Subject: HO steam shovel kit

Hello,

We mould and sell plastic kits for railway modellers. Customers with quarry and gravel-pit scenes keep asking for a crawler steam shovel of the 1920s, the kind whose house turns all the way round. We want one in HO, 1:87, and expect to sell about 5,000 a year. Adults will build it at home with a knife, tweezers, hobby glue and paint.

It has to do more than stand there. The owner should be able to take a bite at ground level, lift it, swing it round and empty the bucket into a wagon whose side stands 40 mm above the ground. Each movement must stay where it is left, for weeks, on a dry indoor layout. Fingers push with about 1 N. Someone will also go on hoisting when the bucket is already at the top, and nothing may break then. It must not fall over with the bucket at full reach over the side.

With the bucket hanging in front and everything fitted, it must go into our display case, which is 100 mm long, 45 mm wide and 105 mm high inside. The crawlers have to stand on a scenic roadway 35 mm wide. The scenery is foam, so please keep the finished shovel under 25 g.

The boxed kit should cost us no more than 9 euros to make, with the tools spread over three years. We can pay for six moulds at most. We have nobody to assemble anything, so whatever leaves the press goes into the box.

Could you let us have a design?

Regards

The designer's answer:

**What the wagon, the finger and the case ask for**

Four movements are needed: swing, hoist, crowd (the stick sliding in and out) and the bucket's door. Each must hold its place and survive 1 N. The worst load is a hoist wound on against its end stop.

A small geared motor with battery and switch would take much of the 9 euros, so everything is worked by hand. Nobody asked for the shovel to travel. Running belts would need 68 loose shoes, so each crawler belt is one rigid loop.

**An 80 mm boom in a 100 mm case**

The boom is 80 mm between pins, 7 m at full size. At 45 degrees its head would stand about 72 mm ahead of the swing axis. With 35 mm of house behind, that makes 107 mm, too long for the case. I lean it 24.5 degrees from upright instead. The head then reaches 91 mm above the ground, and the stick's pivot sits at 54 mm, high enough to empty over a wagon.

Rigging lines could hold the boom, but its angle would then depend on the builder's knots, and the stick's tail passes only 1.3 mm from the A-frame head. So the boom's foot has a heel that lies flat under the deck for 7 mm. The heel sets the angle, and the lines carry nothing.

**A hoist that can be overwound**

A 0.2 mm thread runs from the drum over a guide sheave and the boom head to a block on the bucket, in three falls. A single line would lift the dipper about 29 degrees per drum turn, too coarse for stopping over a wagon. Three falls make it 9.8 degrees, and a 12:24 gear pair halves that again at the crank. The whole lift takes 19 crank turns. The thread is limp multifilament, because each fall carries only about 4 mN.

At the top, the stick meets a vee of webs in the boom. With a solid drive, 1 N on the 5 mm crank would pull up to 4.3 N in the thread and put over 100 MPa into the stick; polystyrene breaks near 40. So the drum gear runs free on its shaft and drives it through a soft bush, which I estimate slips at 0.7 N mm. On a winding radius of 2.3 mm that is 0.3 N of thread, or 0.9 N at the bucket. With a 38 mm lever and a section modulus of 3.35 mm³, the stick sees 10 MPa.

**Holding a pose in a brittle plastic**

Ratchets and snap detents need springy fingers, which polystyrene doesn't offer. The same soft bush therefore brakes the winch shaft and the crowd shaft. The dipper's weight puts about 0.01 N mm on the drum, so the brake has ample margin. Two soft washers, squeezed by a quarter, grip the door's hinge. The swing is held by the friction of the house's weight.

**A rack that stays in mesh at every angle**

The stick slides in a saddle that hangs on the crowd pinion's own shaft, so the rack keeps its distance from the pinion as the stick swings. Tongues 10 mm long run in 39 mm grooves. That gives 29 mm of travel, and the groove ends are the stops. A fingertip rolls a 20-tooth gear outside the boom.

The brake acts between shaft and boom, so turning the gear hardly lifts the dipper. The price is that the rack rolls about 3 mm outward during a full hoist and back again in lowering. The owner must back the stick a quarter turn off its inner stop before lowering.

**Turning without rocking**

A 2.8 mm centre pin alone, with 0.2 mm of play in a bore 3.3 mm long, would let the house rock by 3.5 degrees. Instead the deck rests on a ring of 7.3 to 8.3 mm radius, and the pin's head only limits lift to 0.2 mm. The crawlers are 28 mm wide and 40 mm long, and the boiler, tank and bunker stand at the rear to balance the boom.

**Five moulds, one grey plastic**

White metal would make the shovel about 125 g, and hand-cast resin needs labour that the maker lacks. Injection-moulded polystyrene suits the trade, takes solvent cement and paint, and stays light if it is hollow: a solid house block alone would weigh 35 g. Walls are mostly 0.8 to 1.2 mm.

Four family moulds make the polystyrene pieces: crawlers, house, machinery, and boom with dipper. A fifth makes the bushes and washers in a 20 Shore A thermoplastic elastomer that doesn't attack polystyrene. To save cutting, one shape serves several places: four engines, four sheaves, two drums, three bushes.

- Walls and other flat pieces lie flat, with their detail on the faces that the tool opens to.
- Boiler, tank and bunker are cups over a core.
- Gears are drawn along their teeth; drums and sheaves are parted through the axis so that their grooves open.
- Sliding pins or sleeves are kept for the few places that need them, such as the holes in the boom lugs.

Some pieces are too thin to mould. A lever 0.9 by 0.61 mm, free for 10.6 mm, sees about 190 MPa under 1 N. Levers and ladder are therefore laser-cut nickel silver, and the door's curved arm is laser-cut brass. Six headed pins of 1 mm brass wire carry the boom foot, sheaves, block and door. The thread is bought.

**From the deck upwards**

1. Engines, boiler, pipe, tank, bunker, levers and seat go on the bare deck.
2. The machinery frames close round the drums and winch shaft. Gears, bushes and collars follow, the thread is tied on, and the group drops into the deck.
3. Walls, gables, roof, stack and A-frame head follow.
4. The boom halves close round saddle, stick and the two sheaves of the boom head; then the bucket is built on the stick. The heel slides under the deck and is pinned.
5. The crawlers are built up, and the house is pinned to them from below.
6. The lines are rigged last, and the crank is pushed on.

**Check against the brief**

- Case, 100 x 45 x 105 mm: met, at about 90 x 37 x 91 with the crank on and the crawlers in line with the house.
- Roadway, 35 mm: met, 28 mm.
- Mass under 25 g: met, 18 g as calculated.
- Bite at ground level: missed by about 6 mm. The bucket reaches the ground with travel to spare, but the door's lower edge touches first and the tips of the teeth stay that far up. It bites into a heap, not into the flat ground itself. Before release the bucket must be turned teeth-down on the stick by more than 20 degrees and the door's hinge moved clear of the stick, and the door's opening, the block's swing and the height over the wagon checked again. The model doesn't yet have the turned bucket or the moved hinge.
- Wagon side at 40 mm: met. At the top of the lift the open door's lowest edge is at 49 mm, and at 46 mm with the stick fully in.
- Full swing: met with the door shut. The boom lugs pass 3.6 mm above the belts, and the deck beams 0.2 mm above the turntable.
- Upright at full reach: to be tested. I estimate the balance point within 2 mm of the swing axis, against 14 mm to the track edge.
- Holding for weeks: to be tested, since soft bushes relax.
- Overwinding: to be tested. At the slip torque that I estimate the stick sees 10 MPa, but that leaves out the sharp roots of its rack, on the stretched side. They must be rounded and the stress there worked out before release.
- 1 N push: to be tested. The crowd has no clutch. Its pinion teeth see 10 MPa at 1 N, but about 4 N against a stop breaks one. Sharp inside corners in the car body and boom halves also raise the stress, and need radii.
- Six moulds: met, five.
- No assembly before boxing: met, every joint is left to the owner.
- Knife, tweezers and hobby glue: to be tested in a trial build. Polystyrene cement joins the mouldings, cyanoacrylate the metal pieces.
- 9 euros: not costed. Hand drive, shared shapes, family moulds and home assembly serve it, but quotes are still needed for the moulds, spread over 15,000 kits, and for mouldings, metal pieces, thread and box.

Other weak spots: the dipper lowers by a few millinewtons, so paint on a running face will stop it; the instructions must name the faces to leave bare. The deck lugs, boom foot and heel, and some shaft ends have no draft and may drag in the mould; they must be given some before tools are cut. The gates on the hoist gears and sheaves must be pared with care.

design.py (build123d, millimetres) builds the pieces and their assembly, and ends with product, the parts list, where each made piece names the folder of its shop programs. Its other words: bodies: what moves as one, the first standing still; joins: how the copies of a body hold; joints: a tree, each at 0 in the pose drawn; stops: copies that meet at the end of a range; couples: gears, screws, belts and cables; cables: drawn only; order: each copy with the way it comes from, and how far; show: about six seconds of the product at work; comes_out: pulls right out; yearly: how many are made in a year; spec: the ratings, loads, sizes and flows of such a product. Part 1 of 2:

FILE: design.py
"""Crawler steam shovel: a kit moulded in polystyrene. The house lies along x, and the boom points to -x."""
from math import acos, atan2, cos, degrees, dist, pi, radians, sin, tan

from build123d import *


# Walls and fits
WALL, PANEL, DRAFT = 0.8, 1.0, 1.0
PLAY, CEMENT, CUT_PLAY = 0.2, 0.15, 0.25  # on diameter: running, cemented, laser-cut
GAP = PLAY / 2
WIRE, PIN_HEAD, PEG, DOWEL = 1.0, (1.6, 0.4), 1.2, 0.85
DOWEL_BOSS = DOWEL + CEMENT + 2 * WALL
THREAD, KEEPER_GAP = 0.2, 0.15  # the thread is limp multifilament polyester, thicker than the gap between a sheave's rim and its keeper
RIVET_D, RELIEF, BACKLASH = 0.45, 0.15, 0.05
SHAFT_D, FLAT, LEAD_IN = 1.6, 0.3, 0.2

# Poly caps keep what is set by hand: TPE of 20 Shore A, in a grade that spares polystyrene
BUSH_D, BUSH_BORE, BUSH_L, POCKET_D, POCKET_L = 3.3, 1.4, 1.0, 3.2, 1.4  # the wall is squeezed a sixth, and fills four fifths of its pocket
DOOR_WASHER_T = 0.8  # squeezed a quarter

# Crawlers: z from the wheel axles
SLEW = -16
SHOE_PITCH, SHOE_W, SHOE_T, RUN_SHOES, END_SHOES = 2.6, 6, 0.9, 12, 5
WHEEL_X = RUN_SHOES * SHOE_PITCH / 2
BELT_R = SHOE_PITCH / 2 / sin(pi / 2 / END_SHOES)
AXLE_Z, TRACK_Y = BELT_R + SHOE_T / 2, 11
RAIL_R, RAIL_W, AXLE_D, ROLLERS, ROLLER_D, ROLLER_PITCH = 2.9, 1.2, 1.4, 5, 2.2, 4.5
TRACK_IN, TRACK_OUT = 1.6, 2.5
HOLES, HOLE_D, HOLE_PITCH, HOLE_Z, BOSS_X = 5, 1.4, 3.5, 1, -11

# Car body and turntable: z from the floor
CAR_W, CAR_REAR, CAR_FRONT, CAR_TOP, APRON_X, APRON_TOP = 15.2, 17.5, -10, 11.3, -15.5, 9
CAR_Z, HORN_X, HORN_W, RING_TOP, RING_M, RING_TEETH, RING_IN = AXLE_Z + HOLE_Z, -14.5, 4, 13.8, 0.4, 44, 7.3
KING_D, KING_HUB = 2.8, 5

# House: z from the top of the deck
DECK_Z, DECK_T, DECK_LIP, BEAM_H = 16.5, 0.9, 0.3, 1.6
FRONT, REAR, HALF_W, EAVE, RISE, LINTEL = -10, 34.5, 15, 25.3, 2.9, 23
INSIDE = HALF_W - PANEL
ARCH_R = (INSIDE**2 + RISE**2) / (2 * RISE)
ARCH_Z = EAVE + RISE - ARCH_R
OPENINGS, HINGE_ZS, BOARD = ((-8.6, -1.4), (10, 19.4)), (4, 12.5, 21), 1.1
BEAM_XS, STEP_W, STEP_H = (-0.3, 10.2, 20.7, 31.2), 7, 2.3
SOCKET_L = DECK_T + BEAM_H  # for the pegs of seat and steam pipe
OVERHANG, CORRUGATION, SHEET, SLOT_Y, SLOT_END = 0.5, 0.91, 10, 4.4, 4.6
BOILER_X, BOILER_D, BOILER_H = 28, 10.8, 30.3
STACK_D, STACK_H, STACK_LUGS, STACK_TURN, SMOKEBOX_D, SMOKEBOX_Z = 3.7, 14.8, 4, 50, 11.8, 29.5
BIN_X, BIN_Y, BIN_L, BIN_W, TANK_H, FILLER_H, BUNKER_H = 28.7, 10.6, 8, 5, 18, 0.4, 12
LEVERS_AT, LEVER_PITCH, LEVER_HS = (-8.5, -10), 2.4, (12.6, 13, 13.6)
LEVER_T, LEVER_W = 0.61, 0.9  # nickel silver sheet, since moulded levers would snap
SEAT_AT, SEAT_D, SEAT_H, SEAT_RIM = (-3, -10.8), 5.8, 11.3, 0.6

# Hoist machinery, behind the walls
FRAME_IN, FRAME_T, FRAME_FEET, TAB_XS, TAB_L, BRACE_Z = 6.4, 1.2, (-0.8, 25), (7.2, 17.5), 3, 15
FRAME_OUT = FRAME_IN + FRAME_T
HOIST_M, PINION_TEETH, GEAR_TEETH, GEAR_W = 0.5, 12, 24, 2
DRUM_AT, BOOM_DRUM_AT, DRUM_D, FLANGE_D, FLANGE_YS, KNOT_Y = (7.5, 8.5), (15.6, 20.3), 4.4, 7.3, (-2, 4), 3
WINCH_AT = (DRUM_AT[0] + HOIST_M * (PINION_TEETH + GEAR_TEETH) / 2, DRUM_AT[1])
GEAR_Y, WINCH_D, WINCH_L, DISC_D, BEARING_L = FRAME_OUT + PLAY, 3.6, 2.6, 4.5, 1.2
COLLAR_Y, COLLAR_L = GEAR_Y + GEAR_W + GAP, 1.5
SQUARE, CRANK_Y, CRANK_PIPE, CRANK_R, CRANK_T, HANDLE = 2.1, 11, (4.8, 5), 5, 1.4, (2, 4)
ENGINES_AT, PIPE_X, PIPE_H = ((15, -3.5), (15, 3.5), (5, 10.5)), 19.2, 14
APEX, YOKE_D, YOKE_L, YOKE_Y, YOKE_EYE, LINE_ANGLE = (11.3, 31.5), 1.6, 3.2, 5.4, 5.8, 36

# Boom: x toward its back, z along it from the foot pin
FOOT, BOOM_LEAN, FOOT_D, LUG_T = (-12.5, 15), 24.5, 4.2, 1.5
HEEL_L, BOOM_DOWELS, SWEEP_L = 9.5, ((1.3, 18), (0.9, 59)), 16
BOOM_IN, BOOM_OUT, BELLY, BELLY_ZS, NECK = 2.25, 3.05, 3, (20, 46), (1.7, 77)
POINT, CAP_W, SHIPPER, GUIDE, CROWD_ENGINE_Z = (0.4, 80.1), 2, (1.5, 42), (8.7, 30), 27.5
LUG_Y = BOOM_OUT + CEMENT / 2
SHEAVE_D, SHEAVE_W, GROOVE, GROOVE_W = 4.8, 1.2, 0.5, 0.4
SINK_X, SINK_W, SINK = 1.35, 1, 0.4  # a channel in one face of the sheave keeps the gate's stub off the cheek
GROOVE_Y = SINK / 2  # the groove lies midway between the channel's floor and the other face
KEEPER_R, POST_D, POST_L = SHEAVE_D / 2 + KEEPER_GAP, DOWEL_BOSS, SHEAVE_W + PLAY
POST_X = -KEEPER_R - POST_D / 2
SHEAVE_Y, GUIDE_Y, ROPE_R = (SHEAVE_W + GAP) / 2, BOOM_OUT + GAP + SHEAVE_W / 2, SHEAVE_D / 2 - GROOVE + THREAD
STRAP_L, STRAP_W, STRAP_ANGLE = 6, 3, 49
LADDER_AT, LADDER_SKEW, LADDER_Y, LADDER_W, RUNGS, RUNG_PITCH, STAY_RUNG, BRACKET_RUNGS = (4.4, 10), 5.3, 3.8, 3.8, 15, 4.85, 1, (3, 8, 11)
LADDER_T, RAIL, RUNG, LADDER_TAB = 0.61, 0.6, 0.6, 0.8

# Stick and saddle: x toward the rack, z up the stick from the shipper shaft
STICK_LEAN, STICK_W, STICK_FRONT, STICK_TOP = 11, 2.4, -5.1, 20.6
CROWD_M, CROWD_TEETH, CROWD_GEAR_TEETH, RACK_TEETH = 0.3, 12, 20, 42
CROWD_R = CROWD_M * CROWD_TEETH / 2
RACK_TIP, RACK_ROOT = CROWD_M - CROWD_R, -CROWD_R - 1.25 * CROWD_M
SADDLE_H, TONGUE_X, TONGUE_H, SADDLE_POST = 5, -3.5, 0.6, (0.4, 3.9)
CROWD_GEAR_Y, CROWD_GEAR_W, CROWD, DIPPER = BOOM_OUT + POCKET_L + PLAY, 1.5, 14.5, (-3, 90)

# Bucket: x to the rear, z up from the top edge of its door
BUCKET_AT, BUCKET_TILT = (0.7, -40.9), 5.5
BUCKET_W, BACK_L, SIDE_L, SIDE_H, TROUGH_H, TROUGH_TILT, LIP_L = 12.2, 9.7, 12.7, 8.6, 2.2, 7, 14.8
TEETH, TOOTH_L, TOOTH_PITCH, SHANK_END = 4, 17, 2.6, 3
BAIL_EYE, DOOR_PIN, CHEEK_STUD, FOOT_TAB = (-10.6, 1.5), (-1.3, 1.7), (-4.7, 2.2), (-4.5, 4)
DOOR_T, ARM_AT, ARM_R, ARM_W, ARM_T, DOOR_OPEN = 1.2, (2, 0.7), 3.2, 1.3, 1.21, 87
BLOCK_LINK, BLOCK_EYE, BLOCK_W, LINK_W, BLOCK_SWING = 5.3, 4.5, 6.4, 2.4, (-131, 28)

CUT, KEEP = Mode.SUBTRACT, Mode.INTERSECT
ON_BASE = (Align.CENTER, Align.CENTER, Align.MIN)


def side(near=0):
    """A sketch plane in x and z, so far toward the near side; it extrudes toward that side."""
    return Plane.XZ.offset(near)


def at(point, turn=0, y=0):
    """The place at (x, z), turned about y."""
    return Location((point[0], y, point[1]), (0, turn, 0))


def xz(place):
    return place.position.X, place.position.Z


def outline(*points, mode=Mode.ADD):
    Polygon(*points, align=None, mode=mode)


def patch(x0, x1, y0, y1, mode=Mode.ADD):
    outline((x0, y0), (x1, y0), (x1, y1), (x0, y1), mode=mode)


def discs(d, *points, mode=Mode.ADD):
    with Locations(*points):
        Circle(d / 2, mode=mode)


def bar(a, b, width, mode=Mode.ADD):
    with Locations(((a[0] + b[0]) / 2, (a[1] + b[1]) / 2)):
        SlotCenterToCenter(dist(a, b), width, degrees(atan2(b[1] - a[1], b[0] - a[0])), mode=mode)


def row(a, b, count):
    return [(a[0] + (b[0] - a[0]) * i / (count - 1), a[1] + (b[1] - a[1]) * i / (count - 1)) for i in range(count)]


def rod(d, a, b):
    with Locations(Plane(a, z_dir=Vector(b) - Vector(a))):
        Cylinder(d / 2, dist(a, b), align=ON_BASE)


def turned(*steps):
    """Half the section of a round piece along y, from steps of (diameter, from y, to y)."""
    for d, y0, y1 in steps:
        patch(0, d / 2, y0, y1)


def flat(y0, y1):
    """The flat on a shaft, which drives what is cemented on it."""
    with Locations((0, (y0 + y1) / 2, SHAFT_D / 2 - FLAT)):
        Box(SHAFT_D, y1 - y0, SHAFT_D, align=ON_BASE, mode=CUT)


def d_hole():
    with BuildSketch() as s:
        Circle((SHAFT_D + CEMENT) / 2)
        patch(-SHAFT_D, SHAFT_D, (SHAFT_D + CEMENT) / 2 - FLAT, SHAFT_D, CUT)
    return s.sketch


def gear(module, teeth, turn=0):
    """Involute spur teeth of 20 degrees."""
    pitch, pressure = module * teeth / 2, radians(20)
    base, root, tip = pitch * cos(pressure), pitch - 1.25 * module, pitch + module
    radii = (root - 0.1, max(base, root), pitch, tip)
    rolls = [acos(min(base / r, 1)) for r in radii]
    halves = [(pi * module / 2 - BACKLASH) / 2 / pitch + tan(pressure) - pressure - tan(a) + a for a in rolls]
    flank = [(r * cos(h), r * sin(h)) for r, h in zip(radii, halves)]
    with BuildSketch() as tooth:
        with BuildLine():
            Polyline((radii[0], 0), *flank[:2])
            ThreePointArc(*flank[1:])
            Line(flank[3], (flank[3][0], 0))
            mirror(about=Plane.XZ)
        make_face()
    with BuildSketch() as s:
        Circle(root)
        with PolarLocations(0, teeth, turn):
            add(tooth.sketch)
    return s.sketch


def arch():
    """The room under the roof, seen along x."""
    with BuildSketch() as s:
        discs(2 * ARCH_R, (0, ARCH_Z))
    return s.sketch


def grooves(start, end):
    """Vee joints between boards, in a face that looks to -y."""
    with BuildSketch() as s:
        with Locations(*[(start + BOARD * i, -PANEL) for i in range(1, int((end - start) / BOARD))]):
            outline((-RELIEF, 0), (RELIEF, 0), (0, RELIEF))
    return s.sketch


def handed(part, far):
    return mirror(part, Plane.XZ) if far else part


# Undercarriage
def make_car_body():
    half = CAR_W / 2
    boxes = (CAR_FRONT, -half, half, CAR_TOP), (APRON_X, -half, half, APRON_TOP), (HORN_X, -half, HORN_W - half, CAR_TOP), (HORN_X, half - HORN_W, half, CAR_TOP)
    with BuildPart() as p:
        for inset, mode in ((0, Mode.ADD), (PANEL, CUT)):
            for front, y0, y1, top in boxes:  # platform, apron and the two side beams
                with BuildSketch(Plane.XY.offset(CAR_Z)):
                    patch(front + inset, CAR_REAR - inset, y0 + inset, y1 - inset)
                extrude(amount=top - inset - CAR_Z, taper=DRAFT, mode=mode)
        chamfer(p.edges().group_by(Axis.Z)[-1].group_by(Axis.X)[0], WALL)
        for x in (-2 * HOLE_PITCH, 2 * HOLE_PITCH):  # axle ends, which enter the track frames
            for s in (-1, 1):
                shoulder = (x, s * (TRACK_Y - TRACK_OUT), CAR_Z)
                rod(HOLE_D + 1, (x, s * (half - WALL), CAR_Z), shoulder)
                rod(HOLE_D - CEMENT, shoulder, (x, s * (TRACK_Y - TRACK_IN), CAR_Z))
        rod(KING_HUB, (0, 0, CAR_TOP), (0, 0, RING_TOP - PLAY))  # pivot boss
        Cylinder((KING_D + PLAY) / 2, RING_TOP, align=ON_BASE, mode=CUT)
    return p.part


def make_ring_gear():  # its flat top is the roller path
    with BuildPart() as p:
        with BuildSketch():
            add(gear(RING_M, RING_TEETH))
            Circle((KING_HUB + CEMENT) / 2, mode=CUT)
        extrude(amount=RING_TOP - CAR_TOP)
        with Locations((0, 0, PANEL)):
            Cylinder(RING_IN, RING_TOP, align=ON_BASE, mode=CUT)
    return p.part


def make_centre_pin():  # its head keeps the house from lifting
    with BuildPart() as p:
        rod(KING_HUB, (0, 0, -PANEL), (0, 0, 0))
        rod(KING_D, (0, 0, 0), (0, 0, DECK_Z - DECK_T - CAR_TOP + PANEL + PLAY))
    return p.part


def make_track_frame(far=False):
    ends = (-WHEEL_X, 0), (WHEEL_X, 0)
    with BuildPart() as p:
        with BuildSketch(side(TRACK_IN)):
            outline((-WHEEL_X, 1.4), (-13, 1.4), (-12.3, 2.7), (10.2, 2.7), (14, -0.8), (18.4, -0.3), (18.2, -1.1), (13, -2.4), (-12, -2.4), (-WHEEL_X, -1.4))
            discs(2.8, ends[0])
            patch(WHEEL_X - 1.4, WHEEL_X + 1.4, -1, 1.5)
            with Locations((0, HOLE_Z)), GridLocations(HOLE_PITCH, 0, HOLES, 1):
                Circle(HOLE_D / 2, mode=CUT)
        extrude(amount=TRACK_OUT - TRACK_IN)
        with BuildSketch(side(TRACK_OUT)):
            discs(1.7, *ends, (BOSS_X, HOLE_Z))
            discs(0.9, *ends, (BOSS_X, HOLE_Z), mode=CUT)
        extrude(amount=2 * RELIEF)
        with BuildSketch(side(TRACK_OUT)):
            discs(RIVET_D, *row((-10.5, -1.6), (10.5, -1.6), 8))
        extrude(amount=RELIEF)
        with BuildSketch(side()):  # halves of the axles and track rollers
            discs(AXLE_D, *ends)
            with Locations((0, ROLLER_D / 2 - RAIL_R + CEMENT)), GridLocations(ROLLER_PITCH, 0, ROLLERS, 1):
                Circle(ROLLER_D / 2)
        extrude(amount=TRACK_IN)
    return handed(p.part, far)


def make_belt():
    turns = [pi * i / END_SHOES for i in range(END_SHOES)]
    half = [(SHOE_PITCH * i - WHEEL_X, -BELT_R) for i in range(RUN_SHOES)] + [(WHEEL_X + BELT_R * sin(a), -BELT_R * cos(a)) for a in turns]
    links = half + [(-x, -z) for x, z in half]
    shoes = [Location(a, degrees(atan2(b[1] - a[1], b[0] - a[0]))) for a, b in zip(links, links[1:] + links[:1])]
    with BuildPart() as p:
        with BuildSketch(side()):
            with Locations(*shoes):
                outline((0, SHOE_T / 2), (0, 0), (0.3, -SHOE_T / 2), (SHOE_PITCH - 0.15, -SHOE_T / 2), (SHOE_PITCH, 0), (SHOE_PITCH, SHOE_T / 2))
                discs(SHOE_T + 0.1, (0, SHOE_T / 2 - 0.1))
        extrude(amount=SHOE_W / 2, both=True)
        with BuildSketch(side()):
            outline(*links)
            SlotCenterToCenter(2 * WHEEL_X, 2 * RAIL_R, mode=CUT)
        extrude(amount=RAIL_W / 2, both=True)
    return p.part


def make_track_wheel(toothed=False):
    face = RAIL_W / 2
    with BuildPart() as p:
        with BuildSketch(side(face)):
            Circle(RAIL_R + 0.1 if toothed else RAIL_R + 0.35)
            if toothed:
                with PolarLocations(RAIL_R, 2 * END_SHOES):
                    Trapezoid(1, 1.1, 80, rotation=-90)
        extrude(amount=WALL)
        rod(2 * RAIL_R - CEMENT, (0, -face, 0), (0, face, 0))
        rod(AXLE_D + 2 * WALL, (0, -TRACK_IN, 0), (0, TRACK_IN, 0))
        with BuildSketch(side()):
            Circle((AXLE_D + CEMENT) / 2)
        extrude(amount=TRACK_IN, both=True, mode=CUT)
    return p.part


# House
def make_deck():
    nose, under, eye = FRONT - DECK_LIP, Plane.XY.offset(-DECK_T), (FOOT[0], FOOT[1] - DECK_Z)
    with BuildPart() as p:
        with BuildSketch():
            patch(nose, REAR, -HALF_W - DECK_LIP, HALF_W + DECK_LIP)
            with Locations(*[(x, s * (FRAME_IN + FRAME_T / 2)) for x in TAB_XS for s in (-1, 1)]):
                Rectangle(TAB_L + CEMENT, FRAME_T + CEMENT, mode=CUT)
            with Locations(LEVERS_AT):
                Rectangle(LEVER_T + CEMENT, TAB_L + CUT_PLAY, mode=CUT)
            discs(PEG + CEMENT, *ENGINES_AT, mode=CUT)
        extrude(amount=-DECK_T)
        with BuildSketch(under):  # sills and cross beams
            patch(BEAM_XS[0], BEAM_XS[-1], INSIDE - 2 * PANEL, INSIDE - PANEL)
            patch(nose, BEAM_XS[0] + PANEL / 2, HALF_W - PANEL, HALF_W)
            for x in BEAM_XS:
                patch(x - PANEL / 2, x + PANEL / 2, RING_IN + 0.5 if x < RING_IN else 0, HALF_W - DECK_LIP)
            mirror(about=Plane.XZ)
        extrude(amount=-BEAM_H)
        with BuildSketch(under):  # sockets for seat and steam pipe, tied to the cross beams
            discs(PEG + CEMENT + 2 * WALL, SEAT_AT, (PIPE_X, 0))
            bar(SEAT_AT, (BEAM_XS[0], SEAT_AT[1]), WALL)
        extrude(amount=-BEAM_H)
        with BuildSketch():
            discs(PEG + CEMENT, SEAT_AT, (PIPE_X, 0))
        extrude(amount=-SOCKET_L, mode=CUT)
        with BuildSketch(under):  # steps
            patch(nose, nose + PANEL, HALF_W - STEP_W, HALF_W)
            mirror(about=Plane.XZ)
        extrude(amount=-STEP_H)
        with BuildSketch(Plane.YZ.offset(nose)):  # their treads
            with Locations((0, -DECK_T - STEP_H / 2)), GridLocations(2 * HALF_W - STEP_W, 0, 2, 1):
                Rectangle(STEP_W - 2 * WALL, WALL)
        extrude(amount=RELIEF, mode=CUT)
        with BuildSketch(under):  # roller path, open in front for the boom's heel, and the centre pin's socket
            Circle(RING_IN + PANEL)
            Circle(RING_IN, mode=CUT)
            patch(nose, 0, -LUG_Y, LUG_Y, CUT)
            Circle(KING_HUB / 2)
            Circle((KING_D + CEMENT) / 2, mode=CUT)
        extrude(amount=RING_TOP + DECK_T - DECK_Z)
        with BuildSketch(side(LUG_Y), side(-LUG_Y - LUG_T)):  # lugs for the boom's foot, which run back beside its heel
            discs(FOOT_D, eye)
            patch(eye[0] - FOOT_D / 2, eye[0], eye[1], -DECK_T / 2)  # square up to the mould's parting
            patch(eye[0], nose + PANEL, eye[1] - FOOT_D / 2, 0)
            patch(nose, eye[0] + HEEL_L, -DECK_T - BEAM_H, 0)
            discs(WIRE + CEMENT, eye, mode=CUT)
        extrude(amount=LUG_T)
        with BuildSketch():  # kerbs that locate walls and boiler
            patch(OPENINGS[0][1] + 1, OPENINGS[1][0] - 1, INSIDE - WALL, INSIDE)
            patch(OPENINGS[1][1] + 1, REAR - PANEL, INSIDE - WALL, INSIDE)
            patch(REAR - PANEL - WALL, REAR - PANEL, BOILER_D / 2, INSIDE)
            mirror(about=Plane.XZ)
            discs(BOILER_D - 2 * PANEL - CEMENT, (BOILER_X, 0))
            discs(BOILER_D - 2 * PANEL - 2 * WALL, (BOILER_X, 0), mode=CUT)
        extrude(amount=WALL)
    return p.part


def make_side_wall(far=False):
    with BuildPart() as p:
        with BuildSketch(side()):
            patch(FRONT, REAR, 0, EAVE)
            for x0, x1 in OPENINGS:
                patch(x0, x1, 0, LINTEL, CUT)
        extrude(amount=PANEL)
        extrude(grooves(FRONT + 0.8, REAR), amount=EAVE, mode=CUT)
        with BuildSketch(side(PANEL - RELIEF)):  # strap hinges
            with Locations(*[(x + WALL / 2, z) for _, x in OPENINGS for z in HINGE_ZS]):
                outline((0, -0.7), (3.4, -0.15), (3.4, 0.15), (0, 0.7))
        extrude(amount=2.5 * RELIEF)
        with BuildSketch(side(PANEL - RELIEF)):  # jambs
            for _, x in OPENINGS:
                patch(x, x + WALL, 0, LINTEL)
        extrude(amount=RELIEF + OVERHANG)
    return handed(p.part, far)


def make_rear_wall():
    with BuildPart() as p:
        with BuildSketch(side()):
            add(arch())
            patch(-INSIDE, INSIDE, 0, EAVE + RISE + 1, KEEP)
        extrude(amount=PANEL)
        extrude(grooves(-12.5 * BOARD, INSIDE + BOARD / 2), amount=EAVE + RISE, mode=CUT)
    return p.part


def make_gable():
    with BuildPart() as p:
        with BuildSketch(Plane.YZ):
            add(arch())
            patch(SLOT_Y, INSIDE, LINTEL, EAVE + RISE, KEEP)
        extrude(amount=PANEL / 2, both=True)
        with BuildSketch(Plane.YZ):  # barge board
            add(arch())
            discs(2 * (ARCH_R - PANEL), (0, ARCH_Z), mode=CUT)
            patch(SLOT_Y, INSIDE, LINTEL, EAVE + RISE, KEEP)
        extrude(amount=PANEL / 2 + RELIEF, both=True)
    return p.part


def make_slot_cheek():
    with BuildPart() as p:
        Box(SLOT_END - FRONT, WALL, EAVE + RISE + WALL - LINTEL, align=(Align.MIN, Align.CENTER, Align.MIN))
    return p.part

def make_roof():
    start, crest = FRONT - OVERHANG, ARCH_R + PANEL
    waves = round((REAR + OVERHANG - start) / CORRUGATION)
    laps = [RELIEF * (i % (2 * SHEET) == SHEET - 1) for i in range(2 * waves + 1)]
    sheet = [(start + CORRUGATION * i / 2, ARCH_Z + crest - RELIEF * (i % 2 == 0) + lap) for i, lap in enumerate(laps)]
    with BuildPart() as p:
        with BuildSketch(side()):
            outline((start, EAVE + RISE), (sheet[-1][0], EAVE + RISE), *sheet[::-1])
        revolve(axis=Axis((0, 0, ARCH_Z), (1, 0, 0)), revolution_arc=30)
        mirror(about=Plane.XZ)
        with BuildSketch(Plane.XY.offset(EAVE)):
            patch(start - 1, REAR + 2, -HALF_W - DECK_LIP, HALF_W + DECK_LIP)
            patch(start - 1, SLOT_END, -SLOT_Y, SLOT_Y, CUT)
            discs(BOILER_D, (BOILER_X, 0), mode=CUT)
            with Locations((APEX[0] + 0.2, 0)), GridLocations(0, FRAME_IN + FRAME_OUT, 1, 2):
                Rectangle(5.8, FRAME_T + 2 * PLAY, mode=CUT)
        extrude(amount=2 * RISE, mode=KEEP)
        with BuildSketch(Plane.XY.offset(EAVE - PANEL)):  # ribs that locate it between the walls
            patch(FRONT + 2 * PANEL, REAR - 2 * PANEL, INSIDE - PANEL, INSIDE - CEMENT)
            mirror(about=Plane.XZ)
        extrude(amount=PANEL + 0.6)
    return p.part


def make_boiler():  # a dummy, like engines, tank and pipe: nothing is fired or filled
    with BuildPart() as p:
        with BuildSketch():
            Circle(BOILER_D / 2)
        extrude(amount=BOILER_H, taper=DRAFT / 2)
        with BuildSketch():  # fire door
            patch(-BOILER_D / 2 - 0.4, -BOILER_D / 2 + PANEL, -1.8, 1.8)
        extrude(amount=7, taper=DRAFT)
        with BuildSketch():
            Circle(BOILER_D / 2 - PANEL)
        extrude(amount=BOILER_H - PANEL, taper=DRAFT / 2, mode=CUT)
    return p.part


def stack_room(below=0):
    """Half the section of the stack's inside: the socket for the boiler, the cone and the flue."""
    socket, seat = BOILER_D / 2 - SMOKEBOX_Z * tan(radians(DRAFT / 2)) + CEMENT / 2, BOILER_H - SMOKEBOX_Z
    flue = STACK_D / 2 - WALL
    return [(0, -below), (socket, -below), (socket, seat), (socket - 0.4, seat), (socket - 0.4, 1.6), (flue, 5.2), (flue - 0.1, STACK_H), (0, STACK_H)]


def make_stack():
    r, box = STACK_D / 2, SMOKEBOX_D / 2
    with BuildPart() as p:
        with BuildSketch(side()):
            outline((0, 0), (box, 0), (box, 1.2), (box + 0.3, 1.2), (box + 0.3, 1.8), (box - 0.2, 1.9), (r, 5.8), (r, STACK_H - 0.5), (r + 0.25, STACK_H - 0.4), (r + 0.25, STACK_H), (0, STACK_H))
        revolve(axis=Axis.Z)
        with PolarLocations(box, STACK_LUGS):  # dummy bolting lugs
            Box(1.4, WALL, 2.8, align=ON_BASE)
        with BuildSketch(side()):
            outline(*stack_room())
        revolve(axis=Axis.Z, mode=CUT)
    return p.part


def make_bin(tank=False):  # the water tank is closed above, the coal bunker below
    height = TANK_H if tank else BUNKER_H
    with BuildPart() as p:
        for inset, mode in ((0, Mode.ADD), (WALL, CUT)):
            with BuildSketch():
                RectangleRounded(BIN_L - 2 * inset, BIN_W - 2 * inset, 1.3 - inset)
            extrude(amount=(height - inset) * (1 if tank else -1), taper=DRAFT / 2, mode=mode)
        if tank:
            rod(2, (0, 0, height), (0, 0, height + FILLER_H))
    return p.part


def make_levers():  # dummies
    with BuildPart() as p:
        with BuildSketch(Plane.YZ):
            patch(-TAB_L / 2, TAB_L / 2, -DECK_T, 0)
            patch(-TAB_L / 2 - 0.6, TAB_L / 2 + 0.6, 0, 2)
            patch(-LEVER_PITCH - LEVER_W / 2, LEVER_PITCH + LEVER_W / 2, 2, 3)
            for i, height in enumerate(LEVER_HS):
                y = (i - 1) * LEVER_PITCH
                patch(y - LEVER_W / 2, y + LEVER_W / 2, 3, height - 1)
                bar((y, height - 1.5), (y, height - 0.6), LEVER_W + 0.3)
        extrude(amount=LEVER_T / 2, both=True)
    return p.part


def make_seat():
    r = SEAT_D / 2
    with BuildPart() as p:
        with BuildSketch(side()):
            with BuildLine():
                Polyline((r, SEAT_H - SEAT_RIM), (0.9, SEAT_H - 1.6), (0.8, 0), (PEG / 2, 0), (PEG / 2, -SOCKET_L), (0, -SOCKET_L), (0, SEAT_H - 0.8))
                TangentArc((0, SEAT_H - 0.8), (r - 0.5, SEAT_H), tangent=(1, 0))
                Polyline((r - 0.5, SEAT_H), (r, SEAT_H), (r, SEAT_H - SEAT_RIM))
            make_face()
        revolve(axis=Axis.Z)
    return p.part


# Hoist machinery
def make_machinery_frame():  # with one side of the A-frame
    front, rear = [(x, 0) for x in FRAME_FEET]
    with BuildPart() as p:
        with BuildSketch(side()):
            bar(front, APEX, 2)
            bar(rear, APEX, 1.2)
            bar((5, BRACE_Z), (18.3, BRACE_Z), 1.2)
            outline(front, (21, 0), (19, DRUM_AT[1] + 2), (3.3, DRUM_AT[1] + 2))
            discs(3.8, APEX, BOOM_DRUM_AT)
            discs(POCKET_D + 2 * WALL, WINCH_AT)
            patch(front[0] - 2, rear[0] + 2, -2, 0, CUT)
            patch(front[0] - 1.6, rear[0] + 1, 0, WALL)
            for x in TAB_XS:
                patch(x - TAB_L / 2, x + TAB_L / 2, -DECK_T, 0)
            bar((6, 3.7), (16, 3.7), 3, CUT)
            bar(APEX, (APEX[0], APEX[1] + 3), YOKE_D + CEMENT, CUT)
        extrude(amount=FRAME_T / 2, both=True)
        with BuildSketch(side()):  # pads: the boom drum seats on them and spaces the frames, so that the hoist drum floats
            discs(DRUM_D - 1, BOOM_DRUM_AT)
        extrude(amount=FRAME_T / 2 + PLAY, both=True)
        with BuildSketch(side()):  # the winch shaft's bearing; in the near frame its outer end is the brake's pocket
            discs(POCKET_D + 2 * WALL, WINCH_AT)
        extrude(amount=-FRAME_T / 2 - BEARING_L)
        with BuildSketch(side()):
            discs(SHAFT_D + PLAY, DRUM_AT)
            discs(SHAFT_D + CEMENT, BOOM_DRUM_AT)
            discs(POCKET_D, WINCH_AT)
        extrude(amount=FRAME_T + BEARING_L, both=True, mode=CUT)
    return p.part


def make_yoke():  # the head of the A-frame, with dummy pulleys; the boom lines are tied to it
    pulley = FRAME_OUT + CEMENT / 2
    with BuildPart() as p:
        with BuildSketch():
            turned((YOKE_D, 0, FRAME_OUT + 1.6), (3.2, pulley, pulley + SHEAVE_W))
            discs(0.7, (1.65, pulley + SHEAVE_W / 2), mode=CUT)
            mirror(about=Plane.XZ)
        revolve(axis=Axis.Y)
        with BuildSketch():
            bar((-YOKE_L, -YOKE_Y), (-YOKE_L, YOKE_Y), 1.5)
            for y in (-YOKE_Y, YOKE_Y):
                bar((0, y), (-YOKE_L, y), 1.5)
            bar((-YOKE_L, YOKE_Y), (-YOKE_EYE, YOKE_Y), 1.2)
            discs(2.6, (-YOKE_EYE, YOKE_Y))
            discs(WIRE, (-YOKE_EYE, YOKE_Y), mode=CUT)
        extrude(amount=FRAME_T / 2, both=True)
    return p.part


def make_drum():  # one winds the hoist; the other, for the boom, is a dummy
    end, tip = FRAME_IN - PLAY, -COLLAR_Y - COLLAR_L
    with BuildPart() as p:
        with BuildSketch():
            turned((SHAFT_D, tip, FRAME_OUT), (DRUM_D - 1.4, -end, end), (DRUM_D, *FLANGE_YS), *[(FLANGE_D, y, y + PANEL) for y in FLANGE_YS])
        revolve(axis=Axis.Y)
        chamfer(p.edges().group_by(Axis.Y)[0], LEAD_IN)
        flat(tip, -COLLAR_Y)
        with Locations((0, KNOT_Y, 0)):  # the thread is passed through and tied
            Cylinder(WIRE / 2, DRUM_D + 1, mode=CUT)
    return p.part


def make_winch_shaft():  # its discs lie between the frames, and its square end takes the crank in the far doorway
    tip, near, far = -GEAR_Y - GEAR_W - WINCH_L + PANEL + PLAY, BEARING_L + GAP - FRAME_IN, FRAME_IN - GAP
    with BuildPart() as p:
        with BuildSketch():
            turned((SHAFT_D, tip, 0), (POCKET_D - PLAY, POCKET_L - FRAME_OUT, CRANK_Y), (DISC_D, near, near + PANEL), (DISC_D, far - PANEL, far))
        revolve(axis=Axis.Y)
        chamfer(p.edges().group_by(Axis.Y)[0], LEAD_IN)
        flat(tip, -GEAR_Y)
        with BuildSketch(side(-CRANK_Y)):
            Rectangle(SQUARE, SQUARE, rotation=45)
        extrude(amount=CRANK_Y - HALF_W)
    return p.part


def make_crank():  # winds the hoist, and is pulled off for display
    (pipe, reach), (handle, length) = CRANK_PIPE, HANDLE
    with BuildPart() as p:
        with BuildSketch(side(-reach)):
            Circle(pipe / 2)
            bar((0, 0), (0, -CRANK_R), handle + WALL)
        extrude(amount=-CRANK_T)
        with BuildSketch(side(-reach)):
            Circle(pipe / 2)
        extrude(amount=reach, taper=DRAFT / 2)
        with BuildSketch(side(-reach - CRANK_T)):
            discs(handle, (0, -CRANK_R))
        extrude(amount=-length, taper=DRAFT)
        with BuildSketch(side()):
            Rectangle(SQUARE + PLAY, SQUARE + PLAY, rotation=45)
        extrude(amount=-reach - CRANK_T, taper=DRAFT / 2, mode=CUT)
    return p.part


def make_soft_ring(outer, bore, width):
    with BuildPart() as p:
        with BuildSketch(side()):
            Circle(outer / 2)
            Circle(bore / 2, mode=CUT)
        extrude(amount=width / 2, both=True)
    return p.part


def make_door_washer():
    return make_soft_ring(WIRE + GAP + 2 * WALL, WIRE + GAP, DOOR_WASHER_T)


def make_slip_bush():  # slips on its shaft at about 0.7 N mm: the brake of winch and crowd, and the clutch that spares the stick when the hoist is overwound
    with BuildPart() as p:
        add(make_soft_ring(BUSH_D, BUSH_BORE, BUSH_L))
        chamfer(p.edges().filter_by(GeomType.CIRCLE).group_by(SortBy.RADIUS)[-1], LEAD_IN / 2)
    return p.part


def make_gear(module, teeth, width, turn=0):  # with a D hole
    with BuildPart() as p:
        with BuildSketch(side()):
            add(gear(module, teeth, turn))
            add(d_hole(), mode=CUT)
        extrude(amount=width)
    return p.part


def make_drum_gear():  # runs on the drum's shaft, and drives it through the bush in its pocket
    hub, root = POCKET_D / 2, HOIST_M * (GEAR_TEETH / 2 - 1.25)
    with BuildPart() as p:
        with BuildSketch(side()):
            add(gear(HOIST_M, GEAR_TEETH))
            Circle((SHAFT_D + PLAY) / 2, mode=CUT)
            with PolarLocations((hub + root) / 2, 6, 90):
                Circle((root - hub) / 2 - WALL, mode=CUT)
        extrude(amount=GEAR_W)
        with BuildSketch(side(GEAR_W)):
            Circle(hub)
        extrude(amount=-POCKET_L, mode=CUT)
    return p.part


def make_hoist_pinion():
    return make_gear(HOIST_M, PINION_TEETH, GEAR_W, turn=180 / PINION_TEETH)


def make_crowd_gear():
    return make_gear(CROWD_M, CROWD_GEAR_TEETH, CROWD_GEAR_W)


def make_drum_collar():  # on the hoist drum it keeps gear and bush on the shaft
    with BuildPart() as p:
        with BuildSketch(side()):
            Circle(WINCH_D / 2)
            add(d_hole(), mode=CUT)
        extrude(amount=COLLAR_L)
    return p.part


def make_winch_head():  # cemented on the tip of the shaft, well clear of the bearing, it keeps the pinion on its flat
    with BuildPart() as p:
        rod(WINCH_D, (0, 0, 0), (0, -WINCH_L, 0))
        chamfer(p.edges().group_by(Axis.Y)[0], 0.3)
        rod(PEG, (0, -WINCH_L, 0), (0, -WINCH_L - WALL, 0))
        with BuildSketch(side()):
            add(d_hole())
        extrude(amount=WINCH_L - PANEL, mode=CUT)
    return p.part


def make_engine():
    axis = 2
    with BuildPart() as p:
        with BuildSketch(side()):
            patch(-4.5, 4.5, 0, WALL)
            patch(1.3, 4.1, 0, axis)
            discs(2.2, (-3.2, 1.5))
        extrude(amount=1.1, both=True)
        rod(2.6, (1, 0, axis), (4.4, 0, axis))
        for x in (0.9, 4):
            rod(3, (x, 0, axis), (x + 0.5, 0, axis))
        rod(PANEL, (-3, 0, axis), (1, 0, axis))
        rod(PEG, (0, 0, -WALL), (0, 0, 0))
    return p.part


def make_steam_pipe():
    reach = BOILER_X - PIPE_X - BOILER_D / 2 + PIPE_H * tan(radians(DRAFT / 2))
    with BuildPart() as p:
        with BuildLine(side()) as path:
            FilletPolyline((0, -SOCKET_L), (0, PIPE_H), (reach, PIPE_H), radius=1.2)
        with BuildSketch(Plane.XY.offset(-SOCKET_L)):
            Circle(PEG / 2)
        sweep(path=path.line)
        rod(2, (0, 0, 0), (0, 0, 2.5))
    return p.part


# Boom
def ladder_place():
    return at(LADDER_AT, -LADDER_SKEW, -LADDER_Y)


def make_boom_half(far=False):
    (low, high), (neck, throat), cap = BELLY_ZS, NECK, POINT[1] + KEEPER_R
    edge = [(FOOT_D / 2, 0), (BELLY, low), (BELLY, high), (neck, throat), (neck, POINT[1])]
    girder = edge + [(-x, z) for x, z in edge[::-1]]
    sole, cheek = DECK_Z - DECK_T - FOOT[1], SHEAVE_Y + SHEAVE_W / 2 + GAP
    stay, *sockets = [xz(ladder_place() * Pos(0, 0, RUNG_PITCH * i)) for i in (STAY_RUNG, *BRACKET_RUNGS)]
    with BuildSketch() as head:
        discs(2 * (KEEPER_R + WALL), POINT)
        patch(POINT[0] - CAP_W / 2, POINT[0] + CAP_W / 2, POINT[1], cap + PANEL, KEEP)
        discs(SHEAVE_D, POINT)
    with BuildPart() as p:
        with BuildSketch(side()):  # half flanges, which meet those of the other half
            outline(*girder)
            offset(amount=-WALL, mode=CUT)
            for angle, end in zip(DIPPER, (SWEEP_L, -SWEEP_L)):  # a vee of webs closes the slot above, so the stick's tail keeps its stop when it is run right out
                with Locations(Location(SHIPPER, -BOOM_LEAN - STICK_LEAN - angle)):
                    patch(STICK_FRONT - WALL, STICK_FRONT, 0, end)
            outline(*girder, mode=KEEP)
            Circle(FOOT_D / 2)
            for x, z in BOOM_DOWELS:
                bar((x, z), (x + (PLAY if far else WALL), z), DOWEL_BOSS if far else PEG)
            patch(0, BELLY, throat - 4, cap, CUT)
            discs(2 * dist((0, 0), (TONGUE_X - WALL, SADDLE_H)) + 3 * PLAY, SHIPPER, mode=CUT)
            for angle in (*DIPPER, 30, 60):  # the ends of the slot stop the stick
                with Locations(Location(SHIPPER, -BOOM_LEAN - STICK_LEAN - angle)):
                    patch(STICK_FRONT, RACK_TIP + PLAY, -SWEEP_L, SWEEP_L, CUT)
        extrude(amount=BOOM_IN)
        with BuildSketch(side()):  # the falls leave the head here
            patch(-BELLY, 0, throat - 13, cap)
        extrude(amount=cheek, mode=CUT)
        with BuildSketch(side(BOOM_IN)):
            outline(*girder)
            Circle(FOOT_D / 2)
            add(head.sketch)
            outline((neck, throat - 3), (POINT[0] + SHEAVE_D / 2 - PLAY, POINT[1] - 0.5), (0, POINT[1]))
            if far:  # the guide sheave's bracket
                outline((BELLY, GUIDE[1] - 3), (GUIDE[0], GUIDE[1] - 1.3), (GUIDE[0], GUIDE[1] + 1.3), (BELLY, GUIDE[1] + 3))
                discs(WIRE + PLAY + 2 * WALL, GUIDE)
            else:  # the ladder's lowest stay
                patch(0, stay[0] - LADDER_T / 2 - CEMENT / 2, stay[1] - WALL / 2, stay[1] + WALL / 2)
        extrude(amount=WALL)
        with BuildSketch(side()):  # the cap keeps the thread on the point sheaves; its seam is left dry
            add(head.sketch)
            discs(2 * KEEPER_R, POINT, mode=CUT)
        extrude(amount=BOOM_IN)
        with BuildSketch(side()):  # the heel lies flat under the deck: it sets the boom's angle and bears its weight
            with Locations(Location((0, 0), -BOOM_LEAN)):
                patch(0, HEEL_L, sole - BEAM_H, sole)
        extrude(amount=BOOM_OUT)
        with BuildSketch(side(BOOM_IN)):  # cheek, close beside the point sheave
            add(head.sketch)
        extrude(amount=cheek - BOOM_IN)
        with BuildSketch(side(BOOM_IN)):  # the shipper shaft's bearing
            discs(POCKET_D + 2 * WALL if far else SHAFT_D + PLAY + 2 * WALL, SHIPPER)
        extrude(amount=WALL + (POCKET_L if far else 3 * RELIEF))
        with BuildSketch(side(BOOM_OUT)):  # foot band
            patch(-FOOT_D / 2, FOOT_D / 2, 2.4, 3.2)
        extrude(amount=2 * RELIEF)
        with BuildSketch(side()):
            Circle((WIRE + CEMENT) / 2)
            discs(SHAFT_D + PLAY, SHIPPER)
            discs(WIRE + CEMENT, POINT)
            if far:
                discs(WIRE + CEMENT, GUIDE)
        extrude(amount=BOOM_OUT + POCKET_L, mode=CUT)
        if far:
            with BuildSketch(side()):  # sockets for the dowels
                discs(DOWEL + CEMENT, *BOOM_DOWELS)
            extrude(amount=BOOM_IN, mode=CUT)
            with BuildSketch(side(BOOM_OUT)):  # the crowd brake's pocket
                discs(POCKET_D, SHIPPER)
            extrude(amount=POCKET_L, mode=CUT)
            for d, mode in ((POST_D, Mode.ADD), (DOWEL + CEMENT, CUT)):  # the post shuts the thread in the guide sheave's groove and takes the guard's dowel
                with BuildSketch(side(BOOM_IN)):
                    discs(d, (GUIDE[0] + POST_X, GUIDE[1]))
                extrude(amount=WALL + POST_L, mode=mode)
        else:
            with BuildSketch(side()):  # dowels
                discs(DOWEL, *BOOM_DOWELS)
            extrude(amount=-PEG)
            for d, mode in ((WIRE + CEMENT + 2 * WALL, Mode.ADD), (WIRE + CEMENT, CUT)):  # sockets for the ladder
                with BuildSketch(side(LADDER_Y)):
                    discs(d, *sockets)
                extrude(amount=BOOM_IN - LADDER_Y, mode=mode)
        with Locations((BELLY, 0, CROWD_ENGINE_Z)):  # for the crowd engine's peg
            Box(2 * WALL, PEG + CEMENT, PEG + CEMENT, mode=CUT)
    return handed(p.part, far)


def make_sheave_guard():  # the guide sheave's outer cheek; it is cemented on the boom's post
    with BuildPart() as p:
        with BuildSketch(side(-POST_L)):
            Circle(SHEAVE_D / 2)
            bar((0, 0), (POST_X, 0), POST_D + PLAY)
            Circle((WIRE + CEMENT) / 2, mode=CUT)
        extrude(amount=-WALL)
        rod(DOWEL, (POST_X, -WALL, 0), (POST_X, POST_L, 0))
    return p.part


def make_ladder():
    with BuildPart() as p:
        with BuildSketch(Plane.YZ):
            patch(-LADDER_W, 0, -RUNG / 2, RUNG_PITCH * (RUNGS - 1) + RUNG / 2)
            with Locations(*[(-LADDER_W / 2, RUNG_PITCH * (i + 0.5)) for i in range(RUNGS - 1)]):
                Rectangle(LADDER_W - 2 * RAIL, RUNG_PITCH - RUNG, mode=CUT)
            with Locations(*[(0, RUNG_PITCH * i) for i in (STAY_RUNG, *BRACKET_RUNGS)]):
                patch(0, LADDER_Y - BOOM_IN, -LADDER_TAB / 2, LADDER_TAB / 2)
        extrude(amount=LADDER_T / 2, both=True)
    return p.part


def make_sheave():
    with BuildPart() as p:
        with BuildSketch():
            patch((WIRE + PLAY) / 2, SHEAVE_D / 2, -SHEAVE_W / 2, SHEAVE_W / 2)
            with Locations((SHEAVE_D / 2, GROOVE_Y)):
                outline((0, -GROOVE_W / 2), (0, GROOVE_W / 2), (-GROOVE, 0), mode=CUT)
        revolve(axis=Axis.Y)
        with Locations((SINK_X, (SINK - SHEAVE_W) / 2, 0)):
            Box(SINK_W, SINK, SHEAVE_D, mode=CUT)
    return p.part


def make_strap():  # with a dummy pulley for the boom lines
    with BuildPart() as p:
        with BuildSketch(side()):
            bar((0, 0), (STRAP_L, 0), STRAP_W)
        extrude(amount=WALL)
        with BuildSketch(side(WALL)):
            discs(STRAP_W - 0.4, (STRAP_L, 0))
        extrude(amount=3 * RELIEF)
        with BuildSketch(side(WALL)):
            with Locations((STRAP_L / 2 - 0.3, 0)), GridLocations(1.4, 1.8, 3, 2):
                Circle(RIVET_D / 2)
        extrude(amount=RELIEF)
        with BuildSketch(side()):
            discs(WIRE + CEMENT, (0, 0), (STRAP_L, 0))
        extrude(amount=2 * WALL, mode=CUT)
    return p.part


def make_pin(length):
    with BuildPart() as p:
        rod(WIRE, (0, 0, 0), (0, length, 0))
        rod(PIN_HEAD[0], (0, -PIN_HEAD[1], 0), (0, 0, 0))
    return p.part


# Stick and bucket
def make_saddle_half():  # hangs on the shipper shaft; its smooth tongue guides the stick and keeps the rack in mesh
    inner, (x, z) = STICK_W / 2 + GAP, SADDLE_POST
    with BuildPart() as p:
        with BuildSketch(side(inner)):
            patch(TONGUE_X - WALL, x, -SADDLE_H, SADDLE_H)
            bar((x, -z), (x, z), DOWEL_BOSS)
            Circle(SHAFT_D / 2 + GAP + PANEL)
            Circle((SHAFT_D + PLAY) / 2, mode=CUT)
        extrude(amount=WALL)
        with BuildSketch(side(inner)):
            with Locations((TONGUE_X, 0)):
                SlotOverall(2 * SADDLE_H, WALL, rotation=90)
        extrude(amount=-TONGUE_H)
        with BuildSketch(side()):  # the halves meet only at these posts, clear of rack and pinion: the dowel of each enters the other
            discs(DOWEL_BOSS, (x, z), (x, -z))
            discs(DOWEL + CEMENT, (x, -z), mode=CUT)
        extrude(amount=inner)
        rod(DOWEL, (x, 0, z), (x, inner - PLAY, z))
    return p.part


def make_shipper_shaft():
    tip = CROWD_GEAR_Y + CROWD_GEAR_W
    with BuildPart() as p:
        rod(SHAFT_D, (0, -BOOM_OUT - 3 * RELIEF, 0), (0, tip, 0))
        chamfer(p.edges().filter_by(GeomType.CIRCLE), LEAD_IN)
        flat(CROWD_GEAR_Y, tip)
        with BuildSketch(side()):
            add(gear(CROWD_M, CROWD_TEETH))
        extrude(amount=STICK_W / 2, both=True)
    return p.part

def make_stick():
    pitch, foot = pi * CROWD_M, Location(BUCKET_AT, -BUCKET_TILT)
    root, tip = [pitch / 4 - BACKLASH / 2 + k * CROWD_M * tan(radians(20)) for k in (1.25, -1)]
    with BuildPart() as p:
        with BuildSketch(side()):
            outline((STICK_FRONT, BUCKET_AT[1] - 1), (RACK_ROOT, BUCKET_AT[1] - 1), (RACK_ROOT, STICK_TOP - 0.5), (RACK_ROOT - 0.8, STICK_TOP), (STICK_FRONT + 0.5, STICK_TOP), (STICK_FRONT, STICK_TOP - LEAD_IN))
            with GridLocations(0, pitch, 1, RACK_TEETH):
                outline((RACK_ROOT, -root), (RACK_TIP, -tip), (RACK_TIP, tip), (RACK_ROOT, root))
            with Locations(foot):
                patch(-BACK_L, 0, -3, 0, CUT)
                patch(FOOT_TAB[0] - FOOT_TAB[1] / 2, FOOT_TAB[0] + FOOT_TAB[1] / 2, -WALL, 0)
        extrude(amount=STICK_W / 2, both=True)
        with BuildSketch(side(STICK_W / 2 - TONGUE_H), side(-STICK_W / 2)):  # grooves for the saddle's tongues; their ends stop the crowd
            with Locations((TONGUE_X, 0)):
                SlotOverall(2 * (CROWD + SADDLE_H), WALL + PLAY, rotation=90)
        extrude(amount=TONGUE_H, mode=CUT)
        with BuildSketch(side()):  # toe with the eye for the sheave block
            with Locations(foot):
                outline((-BACK_L, 0), (FOOT_TAB[0], 0), (FOOT_TAB[0], 2), (BAIL_EYE[0], 2))
                discs(WIRE + PLAY + 2 * WALL, BAIL_EYE)
                discs(WIRE + PLAY, BAIL_EYE, mode=CUT)
        extrude(amount=SHEAVE_W / 2, both=True)
        with BuildSketch(side()):
            with Locations(foot):
                discs(PEG, CHEEK_STUD)
        extrude(amount=STICK_W / 2 + WALL, both=True)
        with BuildSketch(side()):
            for x in (STICK_FRONT + 0.6, RACK_ROOT - 0.6):
                discs(RIVET_D, *row((x, -34), (x, -22), 5))
        extrude(amount=STICK_W / 2 + RELIEF, both=True)
    return p.part


def make_dipper_cheek():  # braces the bucket and carries the door's pin
    with BuildPart() as p:
        with BuildSketch(side()):
            outline((-8.6, 0), (-0.4, 0), (-0.4, DOOR_PIN[1]), (-3.2, 3.2), (-4.4, 5.2), (-5.6, 5.2), (-8.6, 1))
            discs(WIRE + PLAY + 2 * WALL, DOOR_PIN)
            discs(WIRE + CEMENT, DOOR_PIN, mode=CUT)
            discs(PEG + CEMENT, CHEEK_STUD, mode=CUT)
        extrude(amount=WALL / 2, both=True)
    return p.part


def trough_place():
    return at((0, -SIDE_H), TROUGH_TILT)


def trough(inset=0):
    """The section of the bucket's front wall, below its rim."""
    with BuildSketch() as s:
        patch(inset - BUCKET_W / 2, BUCKET_W / 2 - inset, inset - TROUGH_H, 0)
        fillet(s.vertices().group_by(Axis.Y)[0], TROUGH_H - inset - 0.1)
    return s.sketch


def make_bucket_front():
    with BuildPart() as p:
        with BuildSketch(Plane.YZ):
            add(trough())
            add(trough(WALL), mode=CUT)
        extrude(amount=-LIP_L)
        with BuildSketch(side()):  # the lip is bevelled
            outline((-SIDE_L, 0), (-LIP_L, 0.3 - TROUGH_H), (-LIP_L, 0))
        extrude(amount=BUCKET_W, both=True, mode=CUT)
        with BuildSketch(*[side(TOOTH_PITCH * (i - (TEETH - 1) / 2)) for i in range(TEETH)]):  # teeth, whose shanks run back outside
            with Locations((0, -TROUGH_H)):
                outline((-TOOTH_L, 0), (-LIP_L, -2 * RELIEF), (-SHANK_END, -2 * RELIEF), (-SHANK_END, 0), (2 - SIDE_L, 0), (2 - SIDE_L, WALL), (-SIDE_L - 1, 1.2), (1 - TOOTH_L, 0.95), (-TOOTH_L, 0.35))
        extrude(amount=WALL / 2 + GAP, both=True)
    return p.part


def make_bucket_side(far=False):
    lip = xz(trough_place() * Pos(-SIDE_L, 0, 0))
    corners = (0, 0), (-BACK_L, 0), lip, (0, -SIDE_H)
    with BuildPart() as p:
        with BuildSketch(side()):
            outline(*corners)
        extrude(amount=WALL)
        with BuildSketch(side(WALL)):  # edge straps
            outline(*corners)
            outline((-0.7, -1.3), (-BACK_L + 0.2, -1.3), (lip[0] + 1.3, lip[1] + 1.3), (-0.7, 1.4 - SIDE_H), mode=CUT)
        extrude(amount=RELIEF)
        with BuildSketch(side(WALL + RELIEF)):
            discs(RIVET_D, *row((-0.8, -0.65), (0.6 - BACK_L, -0.65), 8), *row((-0.8, 0.8 - SIDE_H), (lip[0] + 1.2, lip[1] + 0.55), 10))
        extrude(amount=RELIEF)
    return handed(p.part, far)


def make_bucket_back():
    with BuildPart() as p:
        with BuildSketch():
            patch(-BACK_L, 0, WALL - BUCKET_W / 2, BUCKET_W / 2 - WALL)
            with Locations((FOOT_TAB[0], 0)):
                Rectangle(FOOT_TAB[1] + CEMENT, STICK_W + CEMENT, mode=CUT)
        extrude(amount=-WALL)
    return p.part


def make_door():
    depth = SIDE_H + TROUGH_H
    with BuildPart() as p:
        with BuildSketch(Plane.YZ) as plate:
            patch(-BUCKET_W / 2, BUCKET_W / 2, -depth, 0)
            fillet(plate.vertices().group_by(Axis.Y)[0], TROUGH_H)
        extrude(amount=DOOR_T)
        with BuildSketch(Plane.YZ.offset(DOOR_T)):  # guides of the latch bar
            with Locations((0, -depth / 2 - 1.5)), GridLocations(ARM_T + CEMENT + WALL, 4, 2, 2):
                Rectangle(WALL, 1.4)
        extrude(amount=0.5)
    return p.part


def make_door_arm():  # brass: the curved hinge, which runs on down the door as a dummy latch bar; two washers grip its eye
    with BuildPart() as p:
        with BuildSketch(side()):
            discs(2 * ARM_R, ARM_AT)
            discs(2 * (ARM_R - ARM_W), ARM_AT, mode=CUT)
            patch(-ARM_R, DOOR_T, -ARM_R, DOOR_PIN[1] - 0.5, CUT)
            patch(DOOR_T, DOOR_T + ARM_W, -SIDE_H - TROUGH_H + 0.4, ARM_AT[1] - ARM_R + PANEL)
            discs(WIRE + CUT_PLAY + 2 * WALL, DOOR_PIN)
            discs(WIRE + CUT_PLAY, DOOR_PIN, mode=CUT)
        extrude(amount=ARM_T / 2, both=True)
    return p.part


def make_block_half():  # two brass pins, for the sheave and the bucket's eye, line the halves up
    inner, half = SHEAVE_W / 2 + GAP, BLOCK_W / 2
    eye, link = (0, BLOCK_EYE), (0, -BLOCK_LINK)
    with BuildPart() as p:
        with BuildSketch(side(inner)):
            outline((0, BLOCK_EYE), (-half, 0), (-half + 0.9, -1.8), (0, -3.8), (half - 0.9, -1.8), (half, 0))
            bar(eye, (0, 0), 2)
            bar((0, 0), link, LINK_W)
            discs(WIRE + CEMENT, (0, 0), link, mode=CUT)
        extrude(amount=WALL)
        with BuildSketch(side(inner + WALL)):
            for s in (-1, 1):
                bar((0, BLOCK_EYE - 1.7), (s * (half - 0.7), 0), 0.6)
            bar((0, -PIN_HEAD[0]), (0, PIN_HEAD[0] - BLOCK_LINK), 1.2)
        extrude(amount=2 * RELIEF)
        with BuildSketch(side()):
            discs(PEG, eye)  # the halves are cemented only here, clear of what turns, and the thread ends here
            patch(-1, 1, -KEEPER_R - WALL, -KEEPER_R)  # keeper
        extrude(amount=inner)
    return p.part


PINS = {"Foot pin": 2 * (LUG_Y + LUG_T), "Point pin": 2 * (BOOM_OUT + WALL), "Guide pin": SHEAVE_W + PLAY + 2 * WALL, "Door pin": STICK_W + 2 * WALL}

# Where the groups stand
FLIP, ABOUT = Rot(180, 0, 0), Rot(0, 0, 180)
car = Rot(0, 0, SLEW)
tracks = [car * Pos(0, y, AXLE_Z) for y in (-TRACK_Y, TRACK_Y)]
deck = Pos(0, 0, DECK_Z)
yoke = deck * at(APEX, LINE_ANGLE)
boom = at(FOOT, -BOOM_LEAN)
point, guide = boom * at(POINT, BOOM_LEAN), boom * at(GUIDE, BOOM_LEAN)
stick = boom * at(SHIPPER, BOOM_LEAN + STICK_LEAN)
bucket = stick * at(BUCKET_AT, BUCKET_TILT)
block = bucket * at(BAIL_EYE, -STICK_LEAN - BUCKET_TILT) * Pos(0, 0, BLOCK_LINK)
drum, boom_drum, winch = deck * at(DRUM_AT), deck * at(BOOM_DRUM_AT), deck * at(WINCH_AT)

if __name__ == "__main__":
    near_frame, far_frame, belt, idler, sprocket = make_track_frame(), make_track_frame(far=True), make_belt(), make_track_wheel(), make_track_wheel(toothed=True)
    gable, slot_cheek, frame, barrel, collar, engine = make_gable(), make_slot_cheek(), make_machinery_frame(), make_drum(), make_drum_collar(), make_engine()
    sheave, strap, saddle, cheek, block_half = make_sheave(), make_strap(), make_saddle_half(), make_dipper_cheek(), make_block_half()
    bush, door_washer, guide_pin = make_slip_bush(), make_door_washer(), make_pin(PINS["Guide pin"])
    assembly = Compound(children=[
        car * make_car_body(),  # Car body-1
        car * Pos(0, 0, CAR_TOP) * make_ring_gear(),  # Ring gear-1
        *[t * near_frame for t in tracks],  # Left track frame
        *[t * far_frame for t in tracks],  # Right track frame
        *[t * belt for t in tracks],  # Belt
        *[t * Pos(-WHEEL_X, 0, 0) * r * idler for t, r in zip(tracks, (FLIP, Rot()))],  # Idler
        *[t * Pos(WHEEL_X, 0, 0) * r * sprocket for t, r in zip(tracks, (Rot(), FLIP))],  # Sprocket
        Pos(0, 0, CAR_TOP - PANEL - PLAY) * make_centre_pin(),  # Centre pin-1
        deck * make_deck(),  # Deck-1
        deck * Pos(0, -INSIDE, 0) * make_side_wall(),  # Left wall-1
        deck * Pos(0, INSIDE, 0) * make_side_wall(far=True),  # Right wall-1
        deck * Pos(REAR - PANEL, 0, 0) * Rot(0, 0, 90) * make_rear_wall(),  # Rear wall-1
        *[deck * Pos(FRONT + PANEL / 2, 0, 0) * r * gable for r in (ABOUT, Rot())],  # Gable
        *[deck * Pos(FRONT, s * (SLOT_Y - WALL / 2), LINTEL) * slot_cheek for s in (-1, 1)],  # Slot cheek
        deck * make_roof(),  # Roof-1
        deck * Pos(BOILER_X, 0, 0) * make_boiler(),  # Boiler-1
        deck * Pos(BOILER_X, 0, SMOKEBOX_Z) * Rot(0, 0, STACK_TURN) * make_stack(),  # Stack-1
        deck * Pos(BIN_X, -BIN_Y, 0) * make_bin(tank=True),  # Water tank-1
        deck * Pos(BIN_X, BIN_Y, BUNKER_H) * make_bin(),  # Coal bunker-1
        deck * Pos(*LEVERS_AT) * make_levers(),  # Levers-1
        deck * Pos(*SEAT_AT) * make_seat(),  # Seat-1
